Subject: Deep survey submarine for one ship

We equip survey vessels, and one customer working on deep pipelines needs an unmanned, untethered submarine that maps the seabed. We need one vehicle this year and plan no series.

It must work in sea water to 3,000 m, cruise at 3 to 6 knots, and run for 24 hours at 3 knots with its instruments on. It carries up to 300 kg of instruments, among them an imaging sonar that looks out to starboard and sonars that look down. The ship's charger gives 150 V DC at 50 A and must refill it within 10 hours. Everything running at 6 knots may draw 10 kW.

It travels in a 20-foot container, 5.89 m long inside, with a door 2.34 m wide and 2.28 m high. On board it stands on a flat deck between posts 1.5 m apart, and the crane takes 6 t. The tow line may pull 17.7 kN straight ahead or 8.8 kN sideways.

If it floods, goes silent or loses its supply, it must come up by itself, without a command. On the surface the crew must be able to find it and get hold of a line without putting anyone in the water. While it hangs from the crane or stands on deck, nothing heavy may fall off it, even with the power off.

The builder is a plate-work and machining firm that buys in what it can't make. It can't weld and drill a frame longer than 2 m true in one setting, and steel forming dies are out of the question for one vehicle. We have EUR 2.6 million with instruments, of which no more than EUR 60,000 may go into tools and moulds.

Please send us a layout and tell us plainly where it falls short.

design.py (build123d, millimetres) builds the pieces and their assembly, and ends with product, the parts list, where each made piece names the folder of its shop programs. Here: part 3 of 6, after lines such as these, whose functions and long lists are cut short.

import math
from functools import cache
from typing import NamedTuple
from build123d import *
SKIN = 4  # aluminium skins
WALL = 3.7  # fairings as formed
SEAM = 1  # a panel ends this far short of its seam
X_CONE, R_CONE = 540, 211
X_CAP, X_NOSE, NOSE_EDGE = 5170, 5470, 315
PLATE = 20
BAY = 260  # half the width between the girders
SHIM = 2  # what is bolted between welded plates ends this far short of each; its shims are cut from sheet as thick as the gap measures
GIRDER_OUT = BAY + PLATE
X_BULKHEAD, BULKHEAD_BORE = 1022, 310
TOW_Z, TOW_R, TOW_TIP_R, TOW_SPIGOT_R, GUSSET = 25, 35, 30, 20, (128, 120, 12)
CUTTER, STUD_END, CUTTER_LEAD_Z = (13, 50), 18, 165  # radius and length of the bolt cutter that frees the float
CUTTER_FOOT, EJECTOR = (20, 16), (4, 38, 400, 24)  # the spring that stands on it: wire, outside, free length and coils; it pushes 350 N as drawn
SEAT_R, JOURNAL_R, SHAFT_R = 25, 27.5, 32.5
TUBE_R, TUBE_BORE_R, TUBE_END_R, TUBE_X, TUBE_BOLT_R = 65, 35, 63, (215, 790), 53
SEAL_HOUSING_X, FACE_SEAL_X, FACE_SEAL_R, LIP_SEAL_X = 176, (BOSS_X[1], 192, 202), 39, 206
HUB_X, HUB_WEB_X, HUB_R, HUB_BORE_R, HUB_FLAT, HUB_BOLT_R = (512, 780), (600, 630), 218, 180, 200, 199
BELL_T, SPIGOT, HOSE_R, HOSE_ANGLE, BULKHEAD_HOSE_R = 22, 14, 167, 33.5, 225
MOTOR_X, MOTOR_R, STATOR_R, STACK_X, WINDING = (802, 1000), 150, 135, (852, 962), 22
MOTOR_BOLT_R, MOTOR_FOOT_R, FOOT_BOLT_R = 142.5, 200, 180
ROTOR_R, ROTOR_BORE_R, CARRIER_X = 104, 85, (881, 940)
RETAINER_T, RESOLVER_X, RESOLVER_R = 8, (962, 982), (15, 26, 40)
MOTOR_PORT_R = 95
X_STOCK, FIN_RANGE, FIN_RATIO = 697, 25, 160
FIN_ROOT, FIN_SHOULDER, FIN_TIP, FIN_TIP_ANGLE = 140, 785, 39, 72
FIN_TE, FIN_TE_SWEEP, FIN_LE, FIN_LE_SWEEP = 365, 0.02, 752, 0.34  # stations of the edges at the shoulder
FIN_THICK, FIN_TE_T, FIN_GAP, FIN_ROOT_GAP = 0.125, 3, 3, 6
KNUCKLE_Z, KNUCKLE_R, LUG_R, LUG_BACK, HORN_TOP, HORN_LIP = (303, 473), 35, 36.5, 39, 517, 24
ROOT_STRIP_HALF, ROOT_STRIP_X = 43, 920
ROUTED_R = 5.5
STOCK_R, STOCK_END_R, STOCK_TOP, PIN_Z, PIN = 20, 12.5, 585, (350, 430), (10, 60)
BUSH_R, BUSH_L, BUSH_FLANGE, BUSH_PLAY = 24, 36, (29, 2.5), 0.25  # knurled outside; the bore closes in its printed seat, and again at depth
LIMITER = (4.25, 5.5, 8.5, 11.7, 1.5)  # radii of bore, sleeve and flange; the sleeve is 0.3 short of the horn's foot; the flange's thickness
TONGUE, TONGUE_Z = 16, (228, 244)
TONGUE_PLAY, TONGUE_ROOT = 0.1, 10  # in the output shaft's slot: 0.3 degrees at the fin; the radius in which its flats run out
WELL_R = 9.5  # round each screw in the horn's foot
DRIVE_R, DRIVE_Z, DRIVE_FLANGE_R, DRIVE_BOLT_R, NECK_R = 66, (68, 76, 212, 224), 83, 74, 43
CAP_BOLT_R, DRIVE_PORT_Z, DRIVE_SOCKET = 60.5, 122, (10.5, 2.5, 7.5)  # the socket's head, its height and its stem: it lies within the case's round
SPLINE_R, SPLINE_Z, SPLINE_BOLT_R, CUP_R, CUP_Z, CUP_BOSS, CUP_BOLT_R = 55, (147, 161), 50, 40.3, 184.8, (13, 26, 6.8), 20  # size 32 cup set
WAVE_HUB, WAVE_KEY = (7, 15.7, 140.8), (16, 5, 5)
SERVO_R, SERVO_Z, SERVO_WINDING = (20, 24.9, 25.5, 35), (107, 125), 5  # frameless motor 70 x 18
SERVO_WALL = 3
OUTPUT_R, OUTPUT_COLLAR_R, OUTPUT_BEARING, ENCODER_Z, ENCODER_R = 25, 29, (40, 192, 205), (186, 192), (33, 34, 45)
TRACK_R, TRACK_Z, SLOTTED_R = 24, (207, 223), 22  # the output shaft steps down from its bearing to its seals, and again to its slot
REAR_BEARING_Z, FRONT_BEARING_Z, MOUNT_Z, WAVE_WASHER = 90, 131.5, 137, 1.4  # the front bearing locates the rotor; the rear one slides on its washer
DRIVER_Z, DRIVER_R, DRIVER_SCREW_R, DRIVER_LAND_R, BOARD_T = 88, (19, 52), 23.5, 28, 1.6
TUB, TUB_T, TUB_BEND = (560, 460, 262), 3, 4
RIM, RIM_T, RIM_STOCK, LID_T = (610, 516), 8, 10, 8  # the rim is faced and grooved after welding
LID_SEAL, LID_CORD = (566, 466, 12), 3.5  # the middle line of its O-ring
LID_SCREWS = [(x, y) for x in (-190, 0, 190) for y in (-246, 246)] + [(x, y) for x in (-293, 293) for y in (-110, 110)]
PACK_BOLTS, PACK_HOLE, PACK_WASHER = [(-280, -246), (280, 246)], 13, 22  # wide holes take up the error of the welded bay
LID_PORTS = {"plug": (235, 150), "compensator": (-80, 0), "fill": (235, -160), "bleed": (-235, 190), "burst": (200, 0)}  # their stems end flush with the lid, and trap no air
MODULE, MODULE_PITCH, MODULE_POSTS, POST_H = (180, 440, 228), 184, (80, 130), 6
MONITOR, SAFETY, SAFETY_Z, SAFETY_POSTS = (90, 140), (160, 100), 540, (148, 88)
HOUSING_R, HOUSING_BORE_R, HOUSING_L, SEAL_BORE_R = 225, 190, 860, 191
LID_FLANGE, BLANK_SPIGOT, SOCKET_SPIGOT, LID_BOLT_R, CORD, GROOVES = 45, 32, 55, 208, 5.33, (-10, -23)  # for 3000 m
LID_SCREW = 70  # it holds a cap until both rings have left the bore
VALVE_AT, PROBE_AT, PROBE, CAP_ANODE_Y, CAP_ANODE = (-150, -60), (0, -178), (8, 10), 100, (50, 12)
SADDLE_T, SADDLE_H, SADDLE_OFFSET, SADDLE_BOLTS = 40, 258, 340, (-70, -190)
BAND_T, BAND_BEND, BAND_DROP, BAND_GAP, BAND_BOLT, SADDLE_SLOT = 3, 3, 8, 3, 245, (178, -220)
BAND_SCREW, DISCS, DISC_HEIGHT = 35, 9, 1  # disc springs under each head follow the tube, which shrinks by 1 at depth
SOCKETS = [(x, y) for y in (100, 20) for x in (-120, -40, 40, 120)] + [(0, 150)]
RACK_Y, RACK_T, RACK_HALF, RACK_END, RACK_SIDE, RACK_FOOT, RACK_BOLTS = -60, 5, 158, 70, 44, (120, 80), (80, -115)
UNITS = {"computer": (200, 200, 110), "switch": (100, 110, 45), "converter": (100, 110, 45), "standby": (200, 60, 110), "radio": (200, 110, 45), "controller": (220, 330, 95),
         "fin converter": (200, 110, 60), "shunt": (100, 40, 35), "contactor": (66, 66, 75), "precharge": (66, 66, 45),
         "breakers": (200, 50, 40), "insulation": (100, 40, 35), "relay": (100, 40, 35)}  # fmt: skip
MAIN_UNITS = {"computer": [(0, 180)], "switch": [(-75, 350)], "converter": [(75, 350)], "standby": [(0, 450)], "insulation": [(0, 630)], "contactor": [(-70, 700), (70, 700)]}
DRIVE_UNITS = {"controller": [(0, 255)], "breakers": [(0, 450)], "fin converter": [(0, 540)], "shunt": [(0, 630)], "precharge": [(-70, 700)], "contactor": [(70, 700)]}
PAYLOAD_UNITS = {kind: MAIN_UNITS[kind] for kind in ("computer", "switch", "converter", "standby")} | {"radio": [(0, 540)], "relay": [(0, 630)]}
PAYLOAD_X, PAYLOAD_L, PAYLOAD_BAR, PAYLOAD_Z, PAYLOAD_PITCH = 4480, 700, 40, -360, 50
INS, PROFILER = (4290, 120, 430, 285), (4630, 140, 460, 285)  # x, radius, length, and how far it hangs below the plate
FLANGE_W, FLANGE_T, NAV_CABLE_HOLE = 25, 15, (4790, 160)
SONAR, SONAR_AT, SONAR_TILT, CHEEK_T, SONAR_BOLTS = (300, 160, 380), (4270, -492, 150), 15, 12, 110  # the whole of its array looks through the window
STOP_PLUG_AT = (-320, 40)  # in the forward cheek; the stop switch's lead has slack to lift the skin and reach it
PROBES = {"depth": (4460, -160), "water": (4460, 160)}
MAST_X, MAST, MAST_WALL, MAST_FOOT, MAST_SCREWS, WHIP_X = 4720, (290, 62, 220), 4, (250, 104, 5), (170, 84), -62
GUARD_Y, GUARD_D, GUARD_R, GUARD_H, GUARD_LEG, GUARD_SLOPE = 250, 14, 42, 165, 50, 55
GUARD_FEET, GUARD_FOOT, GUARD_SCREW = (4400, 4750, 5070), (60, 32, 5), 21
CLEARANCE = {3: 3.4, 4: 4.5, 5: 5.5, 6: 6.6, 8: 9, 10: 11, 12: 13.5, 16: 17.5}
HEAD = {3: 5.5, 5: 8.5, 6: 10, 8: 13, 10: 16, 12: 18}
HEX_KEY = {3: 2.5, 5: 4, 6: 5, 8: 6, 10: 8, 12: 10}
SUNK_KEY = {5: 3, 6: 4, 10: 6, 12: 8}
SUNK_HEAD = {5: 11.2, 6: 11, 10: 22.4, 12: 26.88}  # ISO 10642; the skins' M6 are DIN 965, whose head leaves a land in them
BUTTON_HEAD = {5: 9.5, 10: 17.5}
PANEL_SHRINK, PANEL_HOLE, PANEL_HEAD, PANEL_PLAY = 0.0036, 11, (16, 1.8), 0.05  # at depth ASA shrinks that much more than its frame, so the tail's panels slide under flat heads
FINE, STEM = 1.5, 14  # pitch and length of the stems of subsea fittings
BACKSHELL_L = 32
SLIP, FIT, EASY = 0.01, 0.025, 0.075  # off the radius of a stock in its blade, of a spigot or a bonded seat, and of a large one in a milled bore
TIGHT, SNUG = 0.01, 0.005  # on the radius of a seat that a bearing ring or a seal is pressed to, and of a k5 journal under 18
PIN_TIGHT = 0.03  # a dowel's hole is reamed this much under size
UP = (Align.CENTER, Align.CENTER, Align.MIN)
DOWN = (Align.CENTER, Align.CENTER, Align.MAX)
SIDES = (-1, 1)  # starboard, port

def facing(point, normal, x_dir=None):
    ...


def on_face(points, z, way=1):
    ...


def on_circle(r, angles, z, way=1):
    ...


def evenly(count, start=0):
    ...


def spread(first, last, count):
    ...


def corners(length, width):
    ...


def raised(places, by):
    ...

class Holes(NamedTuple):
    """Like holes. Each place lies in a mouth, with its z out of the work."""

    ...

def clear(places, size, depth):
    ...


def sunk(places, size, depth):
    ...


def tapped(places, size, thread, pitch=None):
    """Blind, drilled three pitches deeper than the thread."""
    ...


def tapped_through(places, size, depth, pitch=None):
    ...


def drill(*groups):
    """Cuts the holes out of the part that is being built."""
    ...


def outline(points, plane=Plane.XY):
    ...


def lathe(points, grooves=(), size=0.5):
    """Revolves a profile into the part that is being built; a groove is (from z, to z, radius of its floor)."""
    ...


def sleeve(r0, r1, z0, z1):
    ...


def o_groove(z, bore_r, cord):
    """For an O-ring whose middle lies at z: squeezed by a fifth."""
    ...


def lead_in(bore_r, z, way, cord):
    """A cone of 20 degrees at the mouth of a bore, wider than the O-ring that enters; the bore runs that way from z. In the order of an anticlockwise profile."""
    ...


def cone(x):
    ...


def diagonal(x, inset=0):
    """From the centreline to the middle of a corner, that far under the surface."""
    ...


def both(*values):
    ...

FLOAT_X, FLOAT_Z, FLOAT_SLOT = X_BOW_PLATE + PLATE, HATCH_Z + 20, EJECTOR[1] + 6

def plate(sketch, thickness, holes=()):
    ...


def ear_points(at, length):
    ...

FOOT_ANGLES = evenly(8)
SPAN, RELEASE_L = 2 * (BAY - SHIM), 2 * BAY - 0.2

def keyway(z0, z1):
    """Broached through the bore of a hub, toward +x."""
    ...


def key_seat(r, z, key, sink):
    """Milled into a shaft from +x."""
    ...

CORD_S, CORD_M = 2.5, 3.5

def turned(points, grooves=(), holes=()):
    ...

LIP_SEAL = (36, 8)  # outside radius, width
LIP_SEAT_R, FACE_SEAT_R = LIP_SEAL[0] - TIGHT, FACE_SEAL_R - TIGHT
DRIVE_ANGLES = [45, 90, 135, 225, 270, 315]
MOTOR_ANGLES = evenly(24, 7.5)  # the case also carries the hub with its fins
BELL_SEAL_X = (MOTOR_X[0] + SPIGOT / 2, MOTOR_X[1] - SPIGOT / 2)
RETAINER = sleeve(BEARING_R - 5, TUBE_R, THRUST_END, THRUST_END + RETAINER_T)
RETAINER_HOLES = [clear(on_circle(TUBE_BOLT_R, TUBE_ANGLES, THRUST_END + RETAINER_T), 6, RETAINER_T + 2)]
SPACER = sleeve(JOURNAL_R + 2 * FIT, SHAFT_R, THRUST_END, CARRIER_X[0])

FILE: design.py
CARRIER = [(TUBE_R + 7, STACK_X[0] - 2), (ROTOR_BORE_R - FIT, STACK_X[0] - 2), (ROTOR_BORE_R - FIT, STACK_X[1] + 2), (ROTOR_BORE_R + 5, STACK_X[1] + 2), (ROTOR_BORE_R + 5, STACK_X[1] + 8),
           (TUBE_R + 7, STACK_X[1] + 8), (TUBE_R + 7, CARRIER_X[1]), (SEAT_R, CARRIER_X[1]), (SEAT_R, CARRIER_X[0]), (TUBE_R + 7, CARRIER_X[0])]  # fmt: skip
CARRIER_HOLES = [Holes(on_circle(52, evenly(6, 30), CARRIER_X[1]), 20, CARRIER_X[1] - CARRIER_X[0] + 8)]  # oil passes here


def make_bearing_retainer():
    return turned(RETAINER, holes=RETAINER_HOLES)


def make_shaft_spacer():
    return turned(SPACER)


def make_rotor_carrier():
    with BuildPart() as carrier:
        lathe(CARRIER)
        keyway(*CARRIER_X)
        drill(*CARRIER_HOLES)
    return carrier.part


MOTOR_CASE = [*lead_in(STATOR_R - 3, MOTOR_X[0], 1, CORD_M), (MOTOR_R, MOTOR_X[0]), (MOTOR_R, MOTOR_X[1]), *lead_in(STATOR_R + FIT, MOTOR_X[1], -1, CORD_M), (STATOR_R + FIT, STACK_X[0]), (STATOR_R - 3, STACK_X[0])]
MOTOR_CASE_HOLES = [tapped(on_circle(MOTOR_BOLT_R, MOTOR_ANGLES, MOTOR_X[0], -1) + on_circle(MOTOR_BOLT_R, MOTOR_ANGLES, MOTOR_X[1]), 6, 16)]
FORWARD_BELL = [(0, RESOLVER_X[1] + 8), (RESOLVER_R[2] - 3, RESOLVER_X[1] + 8), (RESOLVER_R[2] - 3, RESOLVER_X[1]), (RESOLVER_R[2] + FIT, RESOLVER_X[1]), (RESOLVER_R[2] + FIT, RESOLVER_X[0]), (RESOLVER_R[2] + 10, RESOLVER_X[0]),
                (RESOLVER_R[2] + 10, MOTOR_X[1] - SPIGOT), (STATOR_R, MOTOR_X[1] - SPIGOT), (STATOR_R, MOTOR_X[1]), (MOTOR_FOOT_R, MOTOR_X[1]), (MOTOR_FOOT_R, X_BULKHEAD), (0, X_BULKHEAD)]  # fmt: skip
FORWARD_BELL_GROOVES = [o_groove(BELL_SEAL_X[1], STATOR_R, CORD_M)]
MOTOR_PORTS = {name: on_circle(MOTOR_PORT_R, [angle], X_BULKHEAD)[0] for name, angle in (("power", 270), ("oil", 120), ("bleed", 60))} | {"resolver": Pos(0, 0, X_BULKHEAD)}
FORWARD_BELL_HOLES = [
    clear(on_circle(MOTOR_BOLT_R, MOTOR_ANGLES, X_BULKHEAD), 6, BELL_T + 2),
    tapped_through(on_circle(FOOT_BOLT_R, FOOT_ANGLES, X_BULKHEAD), 12, BELL_T),
    tapped_through([MOTOR_PORTS["power"]], 24, BELL_T + SPIGOT, FINE),
    tapped_through([MOTOR_PORTS[name] for name in ("resolver", "oil", "bleed")], 16, BELL_T + SPIGOT, FINE),
]


def make_motor_case():
    return turned(MOTOR_CASE, holes=MOTOR_CASE_HOLES)


def make_forward_bell():
    return turned(FORWARD_BELL, FORWARD_BELL_GROOVES, FORWARD_BELL_HOLES)


# ================================================================ fins; x runs forward from the stock
def fin_edges(z):
    return FIN_TE - X_STOCK - FIN_TE_SWEEP * (FIN_SHOULDER - z), FIN_LE - X_STOCK + FIN_LE_SWEEP * (FIN_SHOULDER - z)


def airfoil(z, closing=1):
    """A symmetric four-digit NACA section with a blunt tail; toward the tip it closes."""
    te, le = fin_edges(z)
    tail = FIN_TE_T / 2 * (le - te) / (FIN_LE - FIN_TE)
    le -= FIN_TIP * (1 - closing)
    points = []
    for k in range(-12, 13):
        t = 1 - math.cos(k * math.pi / 24)
        half = 5 * FIN_THICK * (0.2969 * math.sqrt(t) - 0.126 * t - 0.3516 * t**2 + 0.2843 * t**3 - 0.1036 * t**4)
        points.append(Vector(le - t * (le - te), math.copysign(half * (le - te) * closing + t * tail, k), z))
    return Wire([Edge.make_spline(points, parameters=list(range(25))), Edge.make_line(points[-1], points[0])])


@cache
def fin_body():
    return Solid.make_loft([airfoil(FIN_ROOT), airfoil(FIN_SHOULDER)], ruled=True)


@cache
def fin_tip():
    return Solid.make_loft([airfoil(FIN_SHOULDER + FIN_TIP * math.sin(a), math.cos(a)) for a in spread(0, math.radians(FIN_TIP_ANGLE), 7)])


def blade_plan():
    """What the root and the horn leave of the blade, in x and z."""
    aft, (z0, z1), top = fin_edges(FIN_ROOT)[0] - 15, KNUCKLE_Z, HORN_TOP + FIN_GAP
    inside = [(-LUG_BACK, z0), (-LUG_BACK, z1), (-LUG_BACK, top)]
    with BuildSketch() as plan:
        Polygon((aft, cone(X_STOCK + aft) + FIN_ROOT_GAP), (-LUG_BACK, diagonal(X_STOCK - LUG_BACK) + FIN_ROOT_GAP), inside[0], (KNUCKLE_R + 5, z0), (KNUCKLE_R + 5, z1),
                *inside[1:], (200, top), (200, 850), (aft, 850), align=None)  # fmt: skip
        fillet([v for v in plan.vertices() if (round(v.X), round(v.Y)) in inside], ROUTED_R)
    return plan.sketch


PIN_PLACES = [facing((0, 40, z), (0, 1, 0)) for z in PIN_Z]
BLADE_HOLES = [
    Holes(on_face([(0, 0)], KNUCKLE_Z[0], -1), 2 * STOCK_R, KNUCKLE_Z[1] - KNUCKLE_Z[0] + 2),
    Holes(on_face([(0, 0)], HORN_TOP + FIN_GAP, -1), 2 * STOCK_END_R, STOCK_TOP + 2 - HORN_TOP - FIN_GAP),
    Holes(PIN_PLACES, PIN[0], 80, ream=True),
]


def make_fin_blade():
    with BuildPart() as blade:
        add(fin_body())
        add(fin_tip())
        extrude(Plane.XZ * blade_plan(), 60, both=True, mode=Mode.INTERSECT)
        with BuildSketch(Plane.XY.offset(KNUCKLE_Z[0] - 5)):  # the knuckle is round about the stock
            Rectangle(60, 120, align=(Align.MIN, Align.CENTER))
            Circle(KNUCKLE_R, mode=Mode.SUBTRACT)
        extrude(amount=KNUCKLE_Z[1] - KNUCKLE_Z[0] + 10, mode=Mode.SUBTRACT)
        drill(*BLADE_HOLES)
    return blade.part


def hull_cone(inset):
    """The tail under a fin, as a body of revolution."""
    ends = [(x - X_STOCK, diagonal(x, inset)) for x in (X_CONE - 20, ROOT_STRIP_X + 100)]
    return Solid.revolve(outline([(ends[0][0], 0), (ends[1][0], 0), ends[1], ends[0]]), 180, Axis.X)


LUG_Z = (KNUCKLE_Z[0] - FIN_GAP, KNUCKLE_Z[1] + FIN_GAP)
HORN_SCREWS = on_circle(DRIVE_BOLT_R, DRIVE_ANGLES, DRIVE_Z[3])


def make_fin_horn():
    with BuildPart() as strip:  # the root strip, flush with the tail panels, lets them pass the blade
        with BuildSketch(Plane.XY.offset(FIN_ROOT)):
            with Locations((X_CONE + SEAM - X_STOCK, 0)):
                RectangleRounded(ROOT_STRIP_X - X_CONE - SEAM, 2 * ROOT_STRIP_HALF, ROUTED_R, align=(Align.MIN, Align.CENTER))
        extrude(amount=HORN_TOP)
        add(hull_cone(0), mode=Mode.INTERSECT)
        add(hull_cone(WALL), mode=Mode.SUBTRACT)
    with BuildPart() as riser:
        with BuildSketch(Plane.XY.offset(DRIVE_Z[3])):
            with Locations((18, 0)):
                RectangleRounded(126, 2 * LUG_R + 4, 30)
        extrude(amount=120)
        add(hull_cone(WALL / 2), mode=Mode.INTERSECT)
    with BuildPart() as foot:  # solid up to the panels, with a well for each screw
        lathe(sleeve(0, DRIVE_FLANGE_R, DRIVE_Z[2], KNUCKLE_Z[0]))
        add(hull_cone(WALL + 2.5), mode=Mode.INTERSECT)
        with BuildSketch(Plane.XY.offset(DRIVE_Z[3])):
            with Locations(*[Rot(0, 0, angle) * Pos(DRIVE_BOLT_R + WELL_R, 0) for angle in DRIVE_ANGLES]):
                SlotCenterToCenter(2 * WELL_R, 2 * WELL_R)
        extrude(amount=120, mode=Mode.SUBTRACT)
    with BuildPart() as horn:
        with BuildSketch(Plane.XY.offset(DRIVE_Z[3])):
            Rectangle(300, 120, align=(Align.MIN, Align.CENTER))
            Circle(LUG_R)
        extrude(amount=HORN_TOP - DRIVE_Z[3])
        add(fin_body(), mode=Mode.INTERSECT)
        add(hull_cone(WALL / 3), mode=Mode.SUBTRACT)
        with BuildSketch(Plane.XY.offset(LUG_Z[0])):  # room for the knuckle
            with Locations((HORN_LIP, 0)):
                Rectangle(100, 120, align=(Align.MAX, Align.CENTER))
            Circle(KNUCKLE_R + 2.5)
        extrude(amount=LUG_Z[1] - LUG_Z[0], mode=Mode.SUBTRACT)
        add(strip.part)
        add(riser.part)
        add(foot.part)
        for r, z0, z1 in ((NECK_R + 0.2, DRIVE_Z[2], DRIVE_Z[3] + 1), (OUTPUT_R, DRIVE_Z[2], TONGUE_Z[1] + 2), (STOCK_R + 1, DRIVE_Z[2], HORN_TOP),
                          (BUSH_R - 0.04, LUG_Z[0] - BUSH_L - 1, LUG_Z[1] + BUSH_L + 1)):  # fmt: skip
            with Locations((0, 0, z0)):
                Cylinder(r, z1 - z0, align=UP, mode=Mode.SUBTRACT)
        drill(Holes(HORN_SCREWS, 2 * LIMITER[1] + 0.3, DRIVE_Z[3] - DRIVE_Z[2] + 1))
    return horn.part


BUSH = [(STOCK_R + BUSH_PLAY, -BUSH_L), (BUSH_R, -BUSH_L), (BUSH_R, 0), (BUSH_FLANGE[0], 0), BUSH_FLANGE, (STOCK_R + BUSH_PLAY, BUSH_FLANGE[1])]
STOCK = [(0, TONGUE_Z[0] + 1), (STOCK_R - SLIP, TONGUE_Z[0] + 1), (STOCK_R - SLIP, HORN_TOP), (STOCK_END_R - SLIP, HORN_TOP), (STOCK_END_R - SLIP, STOCK_TOP), (0, STOCK_TOP)]
STOCK_HOLES = [Holes(raised(PIN_PLACES, STOCK_R - 40), PIN[0] - PIN_TIGHT, 2 * STOCK_R + 5, ream=True)]
TONGUE_T, TONGUE_END = TONGUE - TONGUE_PLAY, TONGUE_Z[1] + 1 + TONGUE_ROOT


def make_fin_bush():
    return turned(BUSH)


def make_fin_stock():
    with BuildPart() as stock:
        lathe(STOCK, size=1)
        with BuildSketch(Plane.YZ):
            with Locations(*[(y, TONGUE_END) for y in both(TONGUE_T / 2 + STOCK_R)]):
                RectangleRounded(2 * STOCK_R, 3 * STOCK_R, TONGUE_ROOT, align=(Align.CENTER, Align.MAX))
        extrude(amount=2 * STOCK_R, both=True, mode=Mode.SUBTRACT)
        drill(*STOCK_HOLES)
    return stock.part


# ---------------------------------------------------------------- fin drive, pumped empty and filled with oil through its hose
CAP_SCREW_ANGLES, SPLINE_HOLES, CUP_ANGLES, DRIVER_ANGLES = evenly(4, 45), evenly(12), evenly(8, 22.5), evenly(3, 90)
ENCODER_LEAD = 90  # the encoder's lead comes down through a free hole of the circular spline
SPLINE_ANGLES = [angle for angle in SPLINE_HOLES if angle != ENCODER_LEAD]
DRIVE_PORT = facing((0, SPLINE_R + DRIVE_SOCKET[2], DRIVE_PORT_Z), (0, 1, 0), (1, 0, 0))
DRIVE_PLUG = DRIVE_PORT * Pos(0, 0, DRIVE_SOCKET[1])
OUTPUT_SEALS_Z = [DRIVE_Z[3] - k * LIP_SEAL[1] for k in (2, 1)]  # back to back, with grease packed between them
DRIVE_CASE = [
    *lead_in(SPLINE_R, DRIVE_Z[1], 1, CORD_S), (DRIVE_R, DRIVE_Z[1]), (DRIVE_R, HUB_FLAT), (DRIVE_FLANGE_R, HUB_FLAT), (DRIVE_FLANGE_R, DRIVE_Z[2]), (NECK_R, DRIVE_Z[2]), (NECK_R, DRIVE_Z[3]),
    (LIP_SEAT_R, DRIVE_Z[3]), (LIP_SEAT_R, OUTPUT_SEALS_Z[0]), (ENCODER_R[1], OUTPUT_SEALS_Z[0]), (ENCODER_R[1], OUTPUT_BEARING[2]), (OUTPUT_BEARING[0] - TIGHT, OUTPUT_BEARING[2]),
    (OUTPUT_BEARING[0] - TIGHT, OUTPUT_BEARING[1]), (ENCODER_R[2], OUTPUT_BEARING[1]), (ENCODER_R[2], SPLINE_Z[1]), (SPLINE_R, SPLINE_Z[1]),
]  # fmt: skip
DRIVE_CASE_HOLES = [
    clear(on_circle(DRIVE_BOLT_R, DRIVE_ANGLES, DRIVE_Z[2]), 8, DRIVE_Z[2] - HUB_FLAT + 2),
    tapped(on_circle(CAP_BOLT_R, CAP_SCREW_ANGLES, DRIVE_Z[1], -1), 5, 14),
    tapped(on_circle(SPLINE_BOLT_R, SPLINE_ANGLES, SPLINE_Z[1], -1), 5, 13),
    Holes([DRIVE_PORT], 16 - FINE, 17, 16, FINE, 13),
]
SPOT_DEPTH = DRIVE_R - SPLINE_R - DRIVE_SOCKET[2]
DRIVE_SPOT_FACE = Holes(raised([DRIVE_PORT], SPOT_DEPTH), 2 * DRIVE_SOCKET[0] + 2, SPOT_DEPTH)
ENCODER_WAY = Holes(on_circle(SPLINE_BOLT_R - 2, [ENCODER_LEAD], SPLINE_Z[1], -1), 10, 26)
CAP_SEAL_Z = DRIVE_Z[1] + 4.5
DRIVE_CAP = [(0, DRIVE_Z[0]), (DRIVE_R, DRIVE_Z[0]), (DRIVE_R, DRIVE_Z[1]), (SPLINE_R - FIT, DRIVE_Z[1]), (SPLINE_R - FIT, DRIVER_Z - 3), (DRIVER_LAND_R, DRIVER_Z - 3), (DRIVER_LAND_R, DRIVER_Z), (18, DRIVER_Z),
             (18, REAR_BEARING_Z + 8), (14 + SLIP, REAR_BEARING_Z + 8), (14 + SLIP, REAR_BEARING_Z - WAVE_WASHER), (0, REAR_BEARING_Z - WAVE_WASHER)]  # fmt: skip
DRIVE_CAP_GROOVES = [o_groove(CAP_SEAL_Z, SPLINE_R, CORD_S)]
DRIVE_CAP_HOLES = [clear(on_circle(CAP_BOLT_R, CAP_SCREW_ANGLES, DRIVE_Z[0], -1), 5, DRIVE_Z[1] - DRIVE_Z[0] + 1), tapped(on_circle(DRIVER_SCREW_R, DRIVER_ANGLES, DRIVER_Z), 3, 8)]
SERVO_HOUSING = [
    (SERVO_R[3] + FIT, SERVO_Z[0] - 3), (SERVO_R[3] + SERVO_WALL, SERVO_Z[0] - 3), (SERVO_R[3] + SERVO_WALL, MOUNT_Z), (SPLINE_R - FIT, MOUNT_Z), (SPLINE_R - FIT, SPLINE_Z[0]), (42, SPLINE_Z[0]), (42, SPLINE_Z[0] - 1), (20, SPLINE_Z[0] - 1),
    (20, FRONT_BEARING_Z + 8.5), (13, FRONT_BEARING_Z + 8.5), (13, FRONT_BEARING_Z + 7), (15 - TIGHT, FRONT_BEARING_Z + 7), (15 - TIGHT, FRONT_BEARING_Z),
    (SERVO_R[3] - 1, FRONT_BEARING_Z), (SERVO_R[3] - 1, SERVO_Z[1]), (SERVO_R[3] + FIT, SERVO_Z[1]),
]  # fmt: skip
SERVO_HOUSING_HOLES = [clear(on_circle(SPLINE_BOLT_R, SPLINE_HOLES, SPLINE_Z[0]), 5, SPLINE_Z[0] - MOUNT_Z + 2)]
ROTOR_SHAFT = [
    (0, REAR_BEARING_Z), (6 + SNUG, REAR_BEARING_Z), (6 + SNUG, REAR_BEARING_Z + 8), (8, REAR_BEARING_Z + 8), (8, SERVO_Z[0] - 5), (22, SERVO_Z[0] - 5), (22, SERVO_Z[0] - 2), (SERVO_R[0] - FIT, SERVO_Z[0] - 2),
    (SERVO_R[0] - FIT, SERVO_Z[1] + 2), (10, SERVO_Z[1] + 2), (10, FRONT_BEARING_Z), (8.5 + SNUG, FRONT_BEARING_Z), (8.5 + SNUG, WAVE_HUB[2]),
    (WAVE_HUB[0] - FIT, WAVE_HUB[2]), (WAVE_HUB[0] - FIT, SPLINE_Z[1]), (0, SPLINE_Z[1]),
]  # fmt: skip
WAVE_KEY_Z, WAVE_KEY_SINK = (WAVE_HUB[2] + SPLINE_Z[1]) / 2, 3
OUTPUT_SHAFT = [(0, CUP_Z - 5), (CUP_BOSS[0] - SLIP, CUP_Z - 5), (CUP_BOSS[0] - SLIP, CUP_Z), (OUTPUT_COLLAR_R - FIT, CUP_Z), (OUTPUT_COLLAR_R - FIT, OUTPUT_BEARING[1]),
                *[(OUTPUT_R + TIGHT, z) for z in OUTPUT_BEARING[1:]], *[(TRACK_R, z) for z in TRACK_Z], *[(SLOTTED_R, z) for z in TONGUE_Z], (0, TONGUE_Z[1])]  # fmt: skip
OUTPUT_HOLES = [tapped(on_circle(CUP_BOLT_R, CUP_ANGLES, CUP_Z, -1), 5, 12)]
CLAMP_Z = (CUP_Z - CUP_BOSS[2] - 3, CUP_Z - CUP_BOSS[2])
CLAMP_RING = sleeve(CUP_BOSS[0], CUP_BOSS[1], *CLAMP_Z)
CLAMP_HOLES = [clear(on_circle(CUP_BOLT_R, CUP_ANGLES, CLAMP_Z[1]), 5, 5)]


def make_drive_case():
    return turned(DRIVE_CASE, holes=[ENCODER_WAY, DRIVE_SPOT_FACE, *DRIVE_CASE_HOLES])


def make_drive_cap():
    return turned(DRIVE_CAP, DRIVE_CAP_GROOVES, DRIVE_CAP_HOLES)


def make_servo_housing():
    return turned(SERVO_HOUSING, holes=SERVO_HOUSING_HOLES)


def make_rotor_shaft():
    with BuildPart() as shaft:
        lathe(ROTOR_SHAFT)
        key_seat(WAVE_HUB[0], WAVE_KEY_Z, WAVE_KEY, WAVE_KEY_SINK)
    return shaft.part


def make_output_shaft():
    with BuildPart() as shaft:
        lathe(OUTPUT_SHAFT)
        with Locations((0, 0, TONGUE_Z[0])):
            Box(3 * OUTPUT_R, TONGUE, 30, align=UP, mode=Mode.SUBTRACT)
        drill(*OUTPUT_HOLES)
    return shaft.part


def make_clamp_ring():
    return turned(CLAMP_RING, holes=CLAMP_HOLES)


BOARD_HOLE = 3.2


def make_driver_board():
    with BuildPart() as board:
        Cylinder(DRIVER_R[1], BOARD_T, align=UP)
        Hole(DRIVER_R[0])
        with Locations(*on_circle(DRIVER_SCREW_R, DRIVER_ANGLES, 0)):
            Hole(BOARD_HOLE / 2)
    return board.part


def plain_board(size, posts):
    with BuildPart() as board:
        Box(*size, BOARD_T, align=UP)
        with Locations(*corners(*posts)):
            Hole(BOARD_HOLE / 2)
    return board.part


def make_monitor_board():
    return plain_board(MONITOR, MODULE_POSTS)


def make_safety_board():
    return plain_board(SAFETY, SAFETY_POSTS)


# ================================================================ battery packs, filled with oil by gravity until it stands in the open bleed valve, and never pumped empty; z = 0 is the underside of the rim
def tub_section(inset):
    with BuildSketch() as shape:
        Rectangle(TUB[1] - 2 * inset, TUB[2] - inset, align=(Align.CENTER, Align.MAX))
        fillet(shape.vertices().group_by(Axis.Y)[0], TUB_BEND + TUB_T - inset)
    return shape.sketch


def make_battery_tub():
    with BuildPart() as tub:
        extrude(Plane.YZ * (tub_section(0) - tub_section(TUB_T)), TUB[0] / 2, both=True)
    return tub.part


def make_battery_end():
    return plate(tub_section(TUB_T + 0.15), TUB_T)


def lid_outline(opening):
    with BuildSketch() as lid:
        RectangleRounded(*RIM, 12)
        if opening:
            RectangleRounded(TUB[0] - 2 * TUB_T, TUB[1] - 2 * TUB_T, 4, mode=Mode.SUBTRACT)
    return lid.sketch


RIM_HOLES = [tapped_through(on_face(LID_SCREWS, RIM_STOCK), 6, RIM_STOCK), Holes(on_face(PACK_BOLTS, RIM_STOCK), PACK_HOLE, RIM_STOCK + 1)]
LID_GROOVE = (1.35 * LID_CORD, 0.8 * LID_CORD)  # it squeezes the ring by a fifth when the lid lies on the rim
LID_HOLES = [
    clear(on_face(LID_SCREWS, LID_T), 6, LID_T + 2),
    tapped_through(on_face([LID_PORTS["plug"], LID_PORTS["burst"]], LID_T), 24, LID_T, FINE),
    tapped_through(on_face([LID_PORTS[name] for name in ("compensator", "fill", "bleed")], LID_T), 16, LID_T, FINE),
    Holes(on_face(PACK_BOLTS, LID_T), PACK_HOLE, LID_T + 1),
]


def seal_line(grow=0):
    length, width, r = LID_SEAL
    with BuildSketch() as line:
        RectangleRounded(length + 2 * grow, width + 2 * grow, r + grow)
    return line.sketch


def make_battery_rim():
    with BuildPart() as rim:
        add(plate(lid_outline(True), RIM_T, RIM_HOLES))
        extrude(Pos(0, 0, RIM_T) * (seal_line(LID_GROOVE[0] / 2) - seal_line(-LID_GROOVE[0] / 2)), -LID_GROOVE[1], mode=Mode.SUBTRACT)
    return rim.part


def make_battery_seal():
    """A round O-ring, as it lies in the rim's groove."""
    line = seal_line().wire()
    with BuildPart() as ring:
        with BuildSketch(Plane(line @ 0, z_dir=line % 0)):
            Circle(LID_CORD / 2)
        sweep(path=line)
    return ring.part


def make_battery_lid():
    return plate(lid_outline(False), LID_T, LID_HOLES)


# ================================================================ pressure housings; z along the tube, y up
LID_ANGLES, JACK_ANGLES = evenly(8, 22.5), evenly(2, 45)
SEAL_BORE_L = SOCKET_SPIGOT + 6
PRESSURE_TUBE = [*lead_in(SEAL_BORE_R, 0, 1, CORD), (HOUSING_R, 0), (HOUSING_R, HOUSING_L), *lead_in(SEAL_BORE_R, HOUSING_L, -1, CORD), (SEAL_BORE_R, HOUSING_L - SEAL_BORE_L),
                 (HOUSING_BORE_R, HOUSING_L - SEAL_BORE_L - 2), (HOUSING_BORE_R, SEAL_BORE_L + 2), (SEAL_BORE_R, SEAL_BORE_L)]  # fmt: skip
PRESSURE_TUBE_HOLES = [tapped(on_circle(LID_BOLT_R, LID_ANGLES, 0, -1) + on_circle(LID_BOLT_R, LID_ANGLES, HOUSING_L), 8, LID_SCREW - LID_FLANGE + 3)]
BLANK_CAP, SOCKET_CAP = [
    [(0, -spigot), (SEAL_BORE_R - 2 * FIT, -spigot), (SEAL_BORE_R - 2 * FIT, 0), (HOUSING_R, 0), (HOUSING_R, LID_FLANGE), (0, LID_FLANGE)] for spigot in (BLANK_SPIGOT, SOCKET_SPIGOT)
]  # H8/f7
END_CAP_GROOVES = [o_groove(z, SEAL_BORE_R, CORD) for z in GROOVES]
END_CAP_HOLES = [
    clear(on_circle(LID_BOLT_R, LID_ANGLES, LID_FLANGE), 8, LID_FLANGE + 2),
    tapped_through(on_circle(LID_BOLT_R, JACK_ANGLES, LID_FLANGE), 12, LID_FLANGE),  # screws here jack the cap out
    tapped([facing((0, HOUSING_R, LID_FLANGE / 2), (0, 1, 0))], 12, 24),  # for a lifting eye
]

BLANK_ANODE, SOCKET_ANODE = on_face([(0, CAP_ANODE_Y), (0, -CAP_ANODE_Y)], LID_FLANGE)  # their seats and the screws' are masked, so that tube and caps are bonded to them
BLANK_CAP_HOLES = [*END_CAP_HOLES, tapped([BLANK_ANODE], 10, 21)]
RACK_POINTS = [(s * RACK_BOLTS[0], RACK_BOLTS[1]) for s in SIDES]
SOCKET_CAP_HOLES = [
    *END_CAP_HOLES,
    tapped([SOCKET_ANODE], 10, 21),
    tapped(on_face([VALVE_AT], LID_FLANGE), 16, STEM + 3, FINE),
    Holes(on_face([VALVE_AT], -SOCKET_SPIGOT, -1), 10, LID_FLANGE + SOCKET_SPIGOT - STEM),
    tapped(on_face([PROBE_AT], -SOCKET_SPIGOT, -1), 6, 12),
    tapped(on_face(SOCKETS, LID_FLANGE), 24, STEM + 3, FINE),
    Holes(on_face(SOCKETS, -SOCKET_SPIGOT, -1), 16, LID_FLANGE + SOCKET_SPIGOT - STEM),
    tapped(on_face(RACK_POINTS, -SOCKET_SPIGOT, -1), 8, 16),
]


def make_pressure_tube():
    return turned(PRESSURE_TUBE, holes=PRESSURE_TUBE_HOLES)


def make_blank_cap():
    return turned(BLANK_CAP, END_CAP_GROOVES, BLANK_CAP_HOLES)


def make_socket_cap():
    return turned(SOCKET_CAP, END_CAP_GROOVES, SOCKET_CAP_HOLES)


RACK = Plane((0, RACK_Y, 0), (1, 0, 0), (0, 1, 0)).location  # the tray's top; its y runs toward the closed end
RACK_FACE, RACK_RELIEF, RACK_BEND = HOUSING_L - SOCKET_SPIGOT, 25, 8


def unit_screws(units):
    return [p for kind, spots in units.items() for x, z in spots for p in ear_points((x, -z), UNITS[kind][0])]


SAFETY_POINTS = [(x, y - SAFETY_Z) for x, y in corners(*SAFETY_POSTS)]
RACK_HOLES = [
    tapped_through(on_face(sorted({*unit_screws(MAIN_UNITS), *unit_screws(DRIVE_UNITS), *unit_screws(PAYLOAD_UNITS)}), 0), 5, RACK_T),
    tapped_through(on_face(SAFETY_POINTS, 0), 3, RACK_T),
    clear([facing((x, -RACK_FACE, y - RACK_Y), (0, -1, 0)) for x, y in RACK_POINTS], 8, RACK_T + 3),
]
RACK_OUTER = RACK_BEND + RACK_T


def make_rack():
    """A tray with both sides and a foot bent down; the foot is bolted to the socket cap, and the sides ride in the bore."""
    with BuildPart() as rack:
        with BuildSketch(Plane.XZ.offset(RACK_END)):
            for inset, mode in ((0, Mode.ADD), (RACK_T, Mode.SUBTRACT)):
                with Locations((0, -inset)):
                    RectangleRounded(2 * (RACK_HALF - inset), 3 * RACK_SIDE, RACK_OUTER - inset, align=(Align.CENTER, Align.MAX), mode=mode)
            Rectangle(2 * RACK_HALF, 2 * RACK_SIDE, mode=Mode.INTERSECT)
        extrude(amount=RACK_FACE - RACK_RELIEF - RACK_END)
        with BuildSketch(Plane.YZ):
            for inset, mode in ((0, Mode.ADD), (RACK_T, Mode.SUBTRACT)):
                with Locations((-RACK_FACE + inset, -inset)):
                    RectangleRounded(200, 200, RACK_OUTER - inset, align=(Align.MIN, Align.MAX), mode=mode)
            with Locations((-RACK_FACE, 0)):
                Rectangle(RACK_RELIEF, RACK_FOOT[1], align=(Align.MIN, Align.MAX), mode=Mode.INTERSECT)
        extrude(amount=RACK_FOOT[0], both=True)
        drill(*RACK_HOLES)
    return rack.part


SADDLE_TOP = -BAND_DROP - BAND_T - BAND_GAP  # the band's feet stand clear of it, so that they draw the band tight
SADDLE_HOLES = [
    tapped([facing((s * SPAN / 2, z, SADDLE_T / 2), (s, 0, 0)) for s in SIDES for z in SADDLE_BOLTS], 10, 26),
    tapped([facing((s * BAND_BOLT, SADDLE_TOP, SADDLE_T / 2), (0, 1, 0)) for s in SIDES], 8, 24),
]


def saddle_outline():
    with BuildSketch() as saddle:
        with Locations((0, SADDLE_TOP)):
            Rectangle(SPAN, SADDLE_H + SADDLE_TOP, align=(Align.CENTER, Align.MAX))
        Circle(HOUSING_R + 0.05, mode=Mode.SUBTRACT)
        with Locations(*[(s * SADDLE_SLOT[0], SADDLE_SLOT[1]) for s in SIDES]):  # cable ways
            SlotOverall(80, 36, mode=Mode.SUBTRACT)
    return saddle.sketch


def make_saddle():
    return plate(saddle_outline(), SADDLE_T, SADDLE_HOLES)


BAND_R, BAND_END = HOUSING_R + 0.05, BAY - 2
BAND_HOLES = [clear([facing((s * BAND_BOLT, -BAND_DROP, SADDLE_T / 2), (0, 1, 0)) for s in SIDES], 8, BAND_T)]


def make_housing_band():
    knee = BAND_R + BAND_T + BAND_BEND, BAND_BEND - BAND_DROP  # centre of the bend into a foot
    with BuildPart() as band:
        with BuildSketch():
            with BuildLine():
                for r, bend in ((BAND_R, BAND_BEND + BAND_T), (BAND_R + BAND_T, BAND_BEND)):
                    RadiusArc((0, r), (r, 0), r)
                    Line((r, 0), (r, knee[1]))
                    RadiusArc((r, knee[1]), (knee[0], knee[1] - bend), -bend)
                    Line((knee[0], knee[1] - bend), (BAND_END, knee[1] - bend))
                Line((BAND_END, -BAND_DROP - BAND_T), (BAND_END, -BAND_DROP))
                Line((0, BAND_R), (0, BAND_R + BAND_T))
            make_face()
            mirror(about=Plane.YZ)
        extrude(amount=SADDLE_T)
        drill(*BAND_HOLES)
    return band.part


# ================================================================ payload frame
RAIL_STATIONS = spread(-6.5 * PAYLOAD_PITCH, 6.5 * PAYLOAD_PITCH, 14)
PAYLOAD_RAIL_Y = BAY - SHIM - PAYLOAD_BAR / 2
NAV_BOLTS = [(PAYLOAD_X + x, s * PAYLOAD_RAIL_Y) for x in both(6.5 * PAYLOAD_PITCH) for s in SIDES]
PAYLOAD_RAIL_HOLES = [Holes([facing((x, PAYLOAD_BAR / 2, 0), (0, 1, 0)) for x in RAIL_STATIONS[1:-1]] + on_face([(x, 0) for x in (RAIL_STATIONS[0], RAIL_STATIONS[-1])], PAYLOAD_BAR / 2), CLEARANCE[10], PAYLOAD_BAR + 5)]


def make_payload_rail():
    with BuildPart() as rail:
        Box(PAYLOAD_L, PAYLOAD_BAR, PAYLOAD_BAR)
        drill(*PAYLOAD_RAIL_HOLES)
    return rail.part


def flange_points(unit):
    return [(unit[0] + p.position.X, p.position.Y) for p in on_circle(unit[1] + FLANGE_W / 2 + 2, evenly(4, 45), 0)]


NAV_HOLES = [
    tapped_through(on_face(NAV_BOLTS, PLATE), 10, PLATE),
    tapped_through(on_face(flange_points(INS) + flange_points(PROFILER), PLATE), 8, PLATE),
    tapped_through(on_face(PROBES.values(), PLATE), 16, PLATE, FINE),
]


def nav_plate_outline():
    with BuildSketch() as nav:
        with Locations((PAYLOAD_X, 0)):
            RectangleRounded(PAYLOAD_L, SPAN - 2 * SHIM, 10)
        for x, r, *_ in (INS, PROFILER):
            with Locations((x, 0)):
                Circle(r + 1, mode=Mode.SUBTRACT)
        with Locations(NAV_CABLE_HOLE):
            Circle(20, mode=Mode.SUBTRACT)
    return nav.sketch


def make_navigation_plate():
    return plate(nav_plate_outline(), PLATE, NAV_HOLES)


SONAR_PLACE = Pos(SONAR_AT) * Rot(SONAR_TILT, 0, 0)
CHEEK_IN = SONAR[0] / 2 + SHIM
SONAR_SCREWS = [SONAR_PLACE * facing((s * (CHEEK_IN + CHEEK_T), 0, z), (s, 0, 0)) for s in SIDES for z in both(SONAR_BOLTS)]
CHEEK_POINTS = [(p.position.Y, p.position.Z) for p in SONAR_SCREWS[:2]]


def cheek_outline():
    (y0, z0), (y1, z1) = CHEEK_POINTS
    with BuildSketch() as cheek:
        Polygon((-GIRDER_OUT, z0 - 50), (-GIRDER_OUT, z1 + 50), (y1 - 30, z1 + 30), (y0 - 30, z0 - 30), align=None)
        fillet(cheek.vertices().sort_by(Axis.X)[:2], 15)
        with Locations((-GIRDER_OUT - 85, SONAR_AT[2])):
            Circle(50, mode=Mode.SUBTRACT)
    return cheek.sketch


def cheek_holes(way):
    plug = [tapped_through(on_face([STOP_PLUG_AT], CHEEK_T), 16, CHEEK_T, FINE)] if way > 0 else []
    return [sunk(on_face(CHEEK_POINTS, CHEEK_T if way > 0 else 0, way), 10, CHEEK_T + 4), *plug]


def make_sonar_cheek(way):
    return plate(cheek_outline(), CHEEK_T, cheek_holes(way))


# ================================================================ mast and guard
def make_mast():
    length, width, height = MAST
    with BuildPart() as mast:
        with BuildSketch():
            RectangleRounded(*MAST_FOOT[:2], 20)
        extrude(amount=MAST_FOOT[2])
        with BuildSketch():
            SlotOverall(length, width)
        extrude(amount=height)
        fillet(mast.faces().sort_by(Axis.Z)[-1].edges(), 20)
        with BuildSketch():
            SlotOverall(length - 2 * MAST_WALL, width - 2 * MAST_WALL)
        extrude(amount=height - 20, mode=Mode.SUBTRACT)
        drill(clear(on_face(corners(*MAST_SCREWS), MAST_FOOT[2]), 6, MAST_FOOT[2]), Holes(on_face([(WHIP_X, 0)], height), 8, 22))
        drill(Holes([Pos(-WHIP_X, 0, height), facing((-length / 2, 0, 8), (-1, 0, 0))], 6, 22))  # it floods and drains through these
    return mast.part


GUARD_RUN = (GUARD_H - GUARD_LEG) / math.tan(math.radians(GUARD_SLOPE))
GUARD_LINE = [(GUARD_FEET[0], 0), (GUARD_FEET[0], GUARD_LEG), (GUARD_FEET[0] + GUARD_RUN, GUARD_H), (GUARD_FEET[2] - GUARD_RUN, GUARD_H), (GUARD_FEET[2], GUARD_LEG), (GUARD_FEET[2], 0)]
LOW_BAR = 0.35  # of the way up each slope
GUARD_BARS = [(GUARD_LINE[2][0] + 45, GUARD_H), (GUARD_LINE[3][0] - 25, GUARD_H),
              *[(x + way * LOW_BAR * GUARD_RUN, GUARD_LEG + LOW_BAR * (GUARD_H - GUARD_LEG)) for x, way in zip(GUARD_FEET[::2], (1, -1))]]  # fmt: skip
GUARD_BAR_L, GUARD_POST_L = 2 * GUARD_Y - GUARD_D, GUARD_H - GUARD_D / 2


def make_guard_rail():
    with BuildPart() as rail:
        with BuildLine(Plane.XZ):
            FilletPolyline(*GUARD_LINE, radius=GUARD_R)
        with BuildSketch():
            with Locations((GUARD_FEET[0], 0)):
                Circle(GUARD_D / 2)
        sweep()
    return rail.part


def rod(length):
    with BuildPart() as part:
        Cylinder(GUARD_D / 2, length, align=UP)
    return part.part


def make_guard_bar():
    return rod(GUARD_BAR_L)


def make_guard_post():
    return rod(GUARD_POST_L)


def make_guard_foot():
    with BuildSketch() as foot:
        with Locations((GUARD_SCREW / 2, 0)):
            SlotOverall(*GUARD_FOOT[:2])
        with Locations((GUARD_SCREW, 0)):
            Circle(CLEARANCE[6] / 2, mode=Mode.SUBTRACT)
    return plate(foot.sketch, GUARD_FOOT[2])


# ================================================================ bought: fasteners, bearings and seals
def hex_socket(across, top, depth):
    with BuildSketch(Plane.XY.offset(top)) as socket:
        RegularPolygon(across / 2, 6, major_radius=False)
    extrude(socket.sketch, -depth, mode=Mode.SUBTRACT)


def make_cap_screw(d, length, washer=0):  # ISO 4762; tie bolts and pack bolts have a captive washer
    collar = [(washer / 2, 0), (washer / 2, 3), (HEAD[d] / 2, 3)] if washer else [(HEAD[d] / 2, 0)]
    top = d + (3 if washer else 0)
    with BuildPart() as screw:
        revolve(outline([(0, -length), (0.4 * d, -length), (d / 2, 0.1 * d - length), (d / 2, 0), *collar, (HEAD[d] / 2, top - 0.1 * d), (HEAD[d] / 2 - 0.1 * d, top), (0, top)], Plane.XZ), Axis.Z)
        hex_socket(HEX_KEY[d], top, 0.55 * d)
    return screw.part


def make_sunk_screw(d, length):
    r = SUNK_HEAD[d] / 2
    with BuildPart() as screw:
        revolve(outline([(0, -length), (0.4 * d, -length), (d / 2, 0.1 * d - length), (d / 2, d / 2 - r), (r, 0), (0, 0)], Plane.XZ), Axis.Z)
        hex_socket(SUNK_KEY[d], 0, 0.44 * d)
    return screw.part


def make_button_screw(d, length):  # ISO 7380
    r, top = BUTTON_HEAD[d] / 2, 0.55 * d
    with BuildPart() as screw:
        revolve(outline([(0, -length), (0.4 * d, -length), (d / 2, 0.1 * d - length), (d / 2, 0), (r, 0), (r, 0.15 * top), (0.82 * r, 0.58 * top), (0.4 * r, top), (0, top)], Plane.XZ), Axis.Z)
        hex_socket(SUNK_KEY[d], top, 0.32 * d)
    return screw.part


PANEL_SCREW, NOSE_CAP_SCREW = 16, 20


def make_panel_screw(length, spacer=(6, 0)):  # its PTFE washer and its sleeve are drawn as one with the head
    r, top = PANEL_HEAD[0] / 2, PANEL_HEAD[1]
    neck = [(3, -spacer[1]), (spacer[0] / 2, -spacer[1])] if spacer[1] else []
    with BuildPart() as screw:
        revolve(outline([(0, -length), (2.4, -length), (3, 0.6 - length), *neck, (spacer[0] / 2, 0), (r, 0), (r, top / 2), (r - 3, top), (0, top)], Plane.XZ), Axis.Z)
        hex_socket(SUNK_KEY[6], top, 2.6)
    return screw.part


def make_stud(d, length, key=0):  # threaded rod, or with a key's socket ISO 4026
    with BuildPart() as stud:
        lathe(sleeve(0, d / 2, -length, 0), size=0.6)
        if key:
            hex_socket(key, 0, 1.5 * d)
    return stud.part


def make_notched_stud():
    notch = CUTTER[1]  # at the cutter's face, so that what leaves with the float has no spigot
    return turned([(0, -STUD_END), (5, -STUD_END), (5, notch - 2), (3, notch), (5, notch + 2), (5, CUTTER[1] + STUD_END), (0, CUTTER[1] + STUD_END)])


def make_bolt_cutter():
    return turned([(5.1, 0), (CUTTER_FOOT[0], 0), CUTTER_FOOT, (CUTTER[0], CUTTER_FOOT[1]), CUTTER, (5.1, CUTTER[1])])


EJECTOR_L = X_NOSE - SKIN - FLOAT_X - CUTTER_FOOT[1]


def make_ejector_spring():
    with BuildPart() as spring:
        Cylinder(EJECTOR[1] / 2, EJECTOR_L, align=UP)
        Hole(EJECTOR[1] / 2 - EJECTOR[0])
    return spring.part


def make_dowel(d, length):  # ISO 2338
    with BuildPart() as pin:
        lathe(sleeve(0, d / 2, 0, length), size=d / 10)
    return pin.part


def make_nut(d, across, height):
    with BuildPart() as nut:
        with BuildSketch():
            RegularPolygon(across / 2, 6, major_radius=False)
            Circle(d / 2, mode=Mode.SUBTRACT)
        extrude(amount=height)
    return nut.part


def make_lock_nut():  # ISO 10511 M5
    with BuildPart() as nut:
        add(make_nut(5, 8, 4.7))
        lathe(sleeve(2.5, 3.75, 4.5, 6.2))
    return nut.part


def make_flange_nut():  # DIN 6923 M12
    with BuildPart() as nut:
        add(make_nut(12, 18, 12))
        revolve(outline([(6, 0), (13, 0), (13, 1.8), (6, 4.5)], Plane.XZ), Axis.Z)
    return nut.part


def make_slotted_nut(d, outside, height):  # KM series
    with BuildPart() as nut:
        lathe(sleeve(d / 2, outside / 2, 0, height))
        with PolarLocations(outside / 2, 4):
            Box(5, 6, 2 * height, mode=Mode.SUBTRACT)
    return nut.part


def make_key(size):  # DIN 6885 A
    with BuildPart() as key:
        with BuildSketch():
            SlotOverall(*size[:2])
        extrude(amount=size[2])
    return key.part


def make_limiter(bore, r, flange, length, t):
    return turned([(bore, -length), (r, -length), (r, 0), (flange, 0), (flange, t), (bore, t)])


def make_wave_washer():
    """For a 6001 bearing: 3.4 high when free, and it pushes 40 N as drawn."""
    wave = (WAVE_WASHER - 0.3) / 2
    rims = [Edge.make_spline([(r * math.cos(a), r * math.sin(a), wave + wave * math.cos(3 * a)) for a in map(math.radians, evenly(36))], periodic=True) for r in (11.5, 13.8)]
    with BuildPart() as washer:
        extrude(Face.make_surface_from_curves(*rims), 0.3, (0, 0, 1))
    return washer.part


def make_spring_screw():
    """Its captive disc springs lie face to face, each 1.25 high when free: they push 970 N as drawn."""
    rim = [(8 - 0.6 * (k % 2), DISC_HEIGHT * (k - DISCS)) for k in range(DISCS + 1)]
    with BuildPart() as screw:
        add(make_cap_screw(8, BAND_SCREW))
        revolve(outline([(0, rim[0][1]), *rim, (0, 0)], Plane.XZ), Axis.Z)
    return screw.part


def make_standoff():
    with BuildPart() as standoff:
        with BuildSketch():
            RegularPolygon(2.75, 6, major_radius=False)
        extrude(amount=10)
        Cylinder(1.5, 6, align=DOWN)
        with Locations((0, 0, 10)):
            Cylinder(1.5, 7, align=DOWN, mode=Mode.SUBTRACT)
    return standoff.part


def make_bearing_ring(bore, outside, width, inner):
    """The balls and their cage are drawn with the outer ring, and run in the groove of the inner one."""
    r, groove = bore / 2 + 0.16 * (outside - bore) + (0 if inner else 0.05), 0.06 * (outside - bore)
    race = [(r, 0), (r, 0.27 * width), (r - groove, 0.42 * width), (r - groove, 0.58 * width), (r, 0.73 * width), (r, width)]
    return turned([(bore / 2, 0), *race, (bore / 2, width)] if inner else [(outside / 2, 0), (outside / 2, width), *reversed(race)])


def make_roller_ring(inner):
    """The crossed rollers are drawn as a ridge on the inner ring."""
    width, r = OUTPUT_BEARING[2] - OUTPUT_BEARING[1], 32.1 + (0 if inner else 0.1)
    race = [(r, 0), (r, width / 2 - 3.5), (r + 3.5, width / 2), (r, width / 2 + 3.5), (r, width)]
    return turned([(OUTPUT_R, 0), *race, (OUTPUT_R, width)] if inner else [(OUTPUT_BEARING[0], 0), (OUTPUT_BEARING[0], width), *reversed(race)])


def make_o_ring(bore, cord):
    with BuildPart() as ring:
        Torus((bore + cord) / 2, cord / 2)
    return ring.part


def make_lip_seal(r):  # type A; the lip faces +z
    h, w = LIP_SEAL[0] - r, LIP_SEAL[1]
    ring = [(0.93, 0), (1, 0.1), (1, 0.9), (0.93, 1), (0.76, 1), (0.72, 0.95), (0.72, 0.28)]
    lip = [(0.3, 0.28), (0.25, 0.42), (0.36, 0.8), (0.3, 0.95), (0.23, 0.95), (0, 0.72), (0.205, 0.28), (0.22, 0)]
    with BuildPart() as seal:
        revolve(outline([(r + a * h, b * w) for a, b in ring] + [(r + a * w, b * w) for a, b in lip], Plane.XZ), Axis.Z)
    return seal.part


def make_face_seal(head):
    x0, x1, x2 = FACE_SEAL_X
    spring = [(FACE_SEAL_R - 2 - 2 * (k % 2), x0 + 4 + 2 * k) for k in range(7)]
    return turned([(JOURNAL_R, x0), (FACE_SEAL_R - 2, x0), *spring, (FACE_SEAL_R - 2, x1), (JOURNAL_R, x1)] if head else sleeve(JOURNAL_R + 1, FACE_SEAL_R, x1, x2))


SHACKLE_EAR, SHACKLE_T, SHACKLE_PIN = 30, 23, (25, 24)  # middle and thickness of an ear; the pin and its thread
SHACKLE_OUT = SHACKLE_EAR + SHACKLE_T / 2


def make_shackle():
    """Bow shackle for 6.5 t; its pin lies along y."""
    with BuildPart() as shackle:
        with BuildLine(Plane.YZ) as bow:
            ThreePointArc((-SHACKLE_EAR, 38), (0, 107), (SHACKLE_EAR, 38))
        with BuildSketch(Plane(bow.line @ 0, z_dir=bow.line % 0)):
            Circle(11)
        sweep()
        for s, d in zip(SIDES, reversed(SHACKLE_PIN)):
            with Locations((0, s * SHACKLE_EAR, 38)):
                Sphere(11.5)
                Cylinder(10.5, 30, align=DOWN)
            with Locations((0, s * SHACKLE_EAR, 0)):
                Cylinder(26, SHACKLE_T, rotation=(90, 0, 0))
                Cylinder(d / 2, SHACKLE_T, rotation=(90, 0, 0), mode=Mode.SUBTRACT)
    return shackle.part


def make_shackle_pin():
    r, thread, length = SHACKLE_PIN[0] / 2 - 0.1, SHACKLE_PIN[1] / 2, 2 * SHACKLE_OUT
    with BuildPart() as pin:
        lathe([(0, -length), (thread, -length), (thread, SHACKLE_T + 2 - length), (r, SHACKLE_T + 2 - length), (r, 0), (17, 0), (17, 5), (0, 5)])
        with Locations((0, 0, 9)):
            Cylinder(9, 10, rotation=(90, 0, 0))
    return pin.part


EYE_THREAD, SWIVEL, SWIVEL_RING, EYE_CROWN = 36, (18, 24, 38), (5, 27), 88  # radii of the journal and the head, and the head's top; where the ring lies on the journal


def make_tow_bolt():
    (r, head, top), (z0, z1) = SWIVEL, SWIVEL_RING
    with BuildPart() as bolt:
        lathe([(0, -EYE_THREAD), (12, -EYE_THREAD), (12, 0), (TOW_TIP_R, 0), (TOW_TIP_R, z0), (r, z0), (r, z1), (head, z1), (head, top), (0, top)])
        hex_socket(14, top, 12)
    return bolt.part


def make_tow_eye():
    """It turns on its bolt into the plane of the pull."""
    z0, z1 = SWIVEL_RING
    with BuildPart() as eye:
        with BuildLine(Plane.XZ) as bow:
            ThreePointArc((-SWIVEL[1] - 2, (z0 + z1) / 2 + 1), (0, EYE_CROWN), (SWIVEL[1] + 2, (z0 + z1) / 2 + 1))
        with BuildSketch(Plane(bow.line @ 0, z_dir=bow.line % 0)):
            Circle(10)
        sweep()
        lathe(sleeve(0, TOW_TIP_R + 4, z0 + 0.1, z1 - 0.1), size=3)
        Hole(SWIVEL[0] + 0.1, z1)
        with Locations((0, 0, z1 - 0.1)):
            Cylinder(SWIVEL[1] + 1, SWIVEL[2] - z1 + 2, align=UP, mode=Mode.SUBTRACT)
    return eye.part


def make_latch():  # drawn shut, as one piece on its stud
    with BuildPart() as latch:
        with BuildSketch():
            with Locations((0, 10)):
                RectangleRounded(36, 46, 5)
        extrude(amount=3)
        Cylinder(4, STEM, align=DOWN)
        with Locations((0, 14, 3)):
            Box(22, 22, 3, mode=Mode.SUBTRACT)
    return latch.part


# ================================================================ bought: motors, gearing and encoders
def make_stator(bore_r, outer_r, z0, z1, slots):
    with BuildPart() as stack:
        lathe(sleeve(bore_r, outer_r, z0, z1))
        with Locations((0, 0, z0)):
            with PolarLocations(bore_r, slots):
                Box(bore_r / 12, bore_r / 24, z1 - z0, align=UP, mode=Mode.SUBTRACT)
    return stack.part


def make_winding(bore_r, outer_r, tall):
    """The turns that stand out of one end of the stack."""
    with BuildPart() as winding:
        lathe(sleeve(bore_r * 1.06, outer_r * 0.94, 0, tall), size=0.3 * tall)
    return winding.part


def make_rotor(bore_r, outer_r, z0, z1, poles):
    with BuildPart() as rotor:
        lathe(sleeve(bore_r, outer_r, z0 - 2, z1 + 2))
        with Locations((0, 0, z0 - 2)):
            with PolarLocations(outer_r, poles):
                Box(0.8 * (outer_r - bore_r), outer_r / 40, z1 - z0 + 4, align=UP, mode=Mode.SUBTRACT)  # between the magnets
    return rotor.part


def make_circular_spline():
    return turned(sleeve(CUP_R + 0.4, SPLINE_R, *SPLINE_Z), holes=[clear(on_circle(SPLINE_BOLT_R, SPLINE_HOLES, SPLINE_Z[1]), 5, 14)])


def make_flexspline():
    bore, boss, thick = CUP_BOSS
    with BuildPart() as cup:
        revolve(outline([(CUP_R - 1.5, SPLINE_Z[0]), (CUP_R, SPLINE_Z[0]), (CUP_R, SPLINE_Z[1]), (CUP_R - 0.5, SPLINE_Z[1] + 1), (CUP_R - 0.5, CUP_Z - 4), (CUP_R - 4, CUP_Z - 0.5), (boss, CUP_Z - 0.5), (boss, CUP_Z),
                         (bore, CUP_Z), (bore, CUP_Z - thick), (boss, CUP_Z - thick), (boss, CUP_Z - 1.5), (CUP_R - 4.5, CUP_Z - 1.5), (CUP_R - 1.5, CUP_Z - 4.5)], Plane.XZ), Axis.Z)  # fmt: skip
        drill(clear(on_circle(CUP_BOLT_R, CUP_ANGLES, CUP_Z), 5, thick))
    return cup.part


def make_wave_generator():
    bore, hub, z = WAVE_HUB
    with BuildPart() as plug:
        lathe([(bore, z), (hub, z), (hub, SPLINE_Z[0] + 0.3), (CUP_R - 1.7, SPLINE_Z[0] + 0.3), (CUP_R - 1.7, SPLINE_Z[1]), (bore, SPLINE_Z[1])])
        revolve(outline(sleeve(31, 35.6, SPLINE_Z[0], SPLINE_Z[0] + 4), Plane.XZ), Axis.Z, mode=Mode.SUBTRACT)  # between the races of its bearing
        with Locations((0, 0, z)):
            Box(bore + 2.3, WAVE_KEY[1], 30, align=(Align.MIN, Align.CENTER, Align.MIN), mode=Mode.SUBTRACT)
    return plug.part


def make_ring(r0, r1, z0, z1):
    """Rotor or stator of a resolver or a ring encoder."""
    return turned(sleeve(r0, r1, z0, z1))


# ================================================================ bought: fittings, electrics and sensors
def fitting(stem, points, length=STEM):
    """A body of revolution on a threaded stem, which points to -z."""
    lathe([(0, -length), (stem / 2, -length), (stem / 2, 0), *points, (0, points[-1][1])], size=0.8)


PLUG_L, ELBOW = 56, (19, 30)  # a straight plug's length; height and reach of an angled one


def make_plug(stem, shell=0, length=STEM, neck=0):
    """A bulkhead socket with its keyed plug and locking sleeve; shell is the sleeve's radius."""
    r = stem / 2 + 4
    shell = shell or r + 1
    with BuildPart() as plug:
        body = [(r, 10), (shell - 4, 10), (shell - 4, 14), (shell, 14), (shell, 38), (shell - 5, 38), (shell - 7, PLUG_L)]
        fitting(stem, [(r, 0), *[(x, z + neck) for x, z in body]], length)
    return plug.part


def make_backshell(stem):
    """It screws onto a connector's stem behind an open plate, and is cast full of polyurethane over the terminals and the cable's jacket."""
    r = stem / 2
    return turned([(0, -BACKSHELL_L), (r - 3, -BACKSHELL_L), (r + 4, -STEM - 6), (r + 4, 0), (r, 0), (r, -STEM - 1), (0, -STEM - 1)])
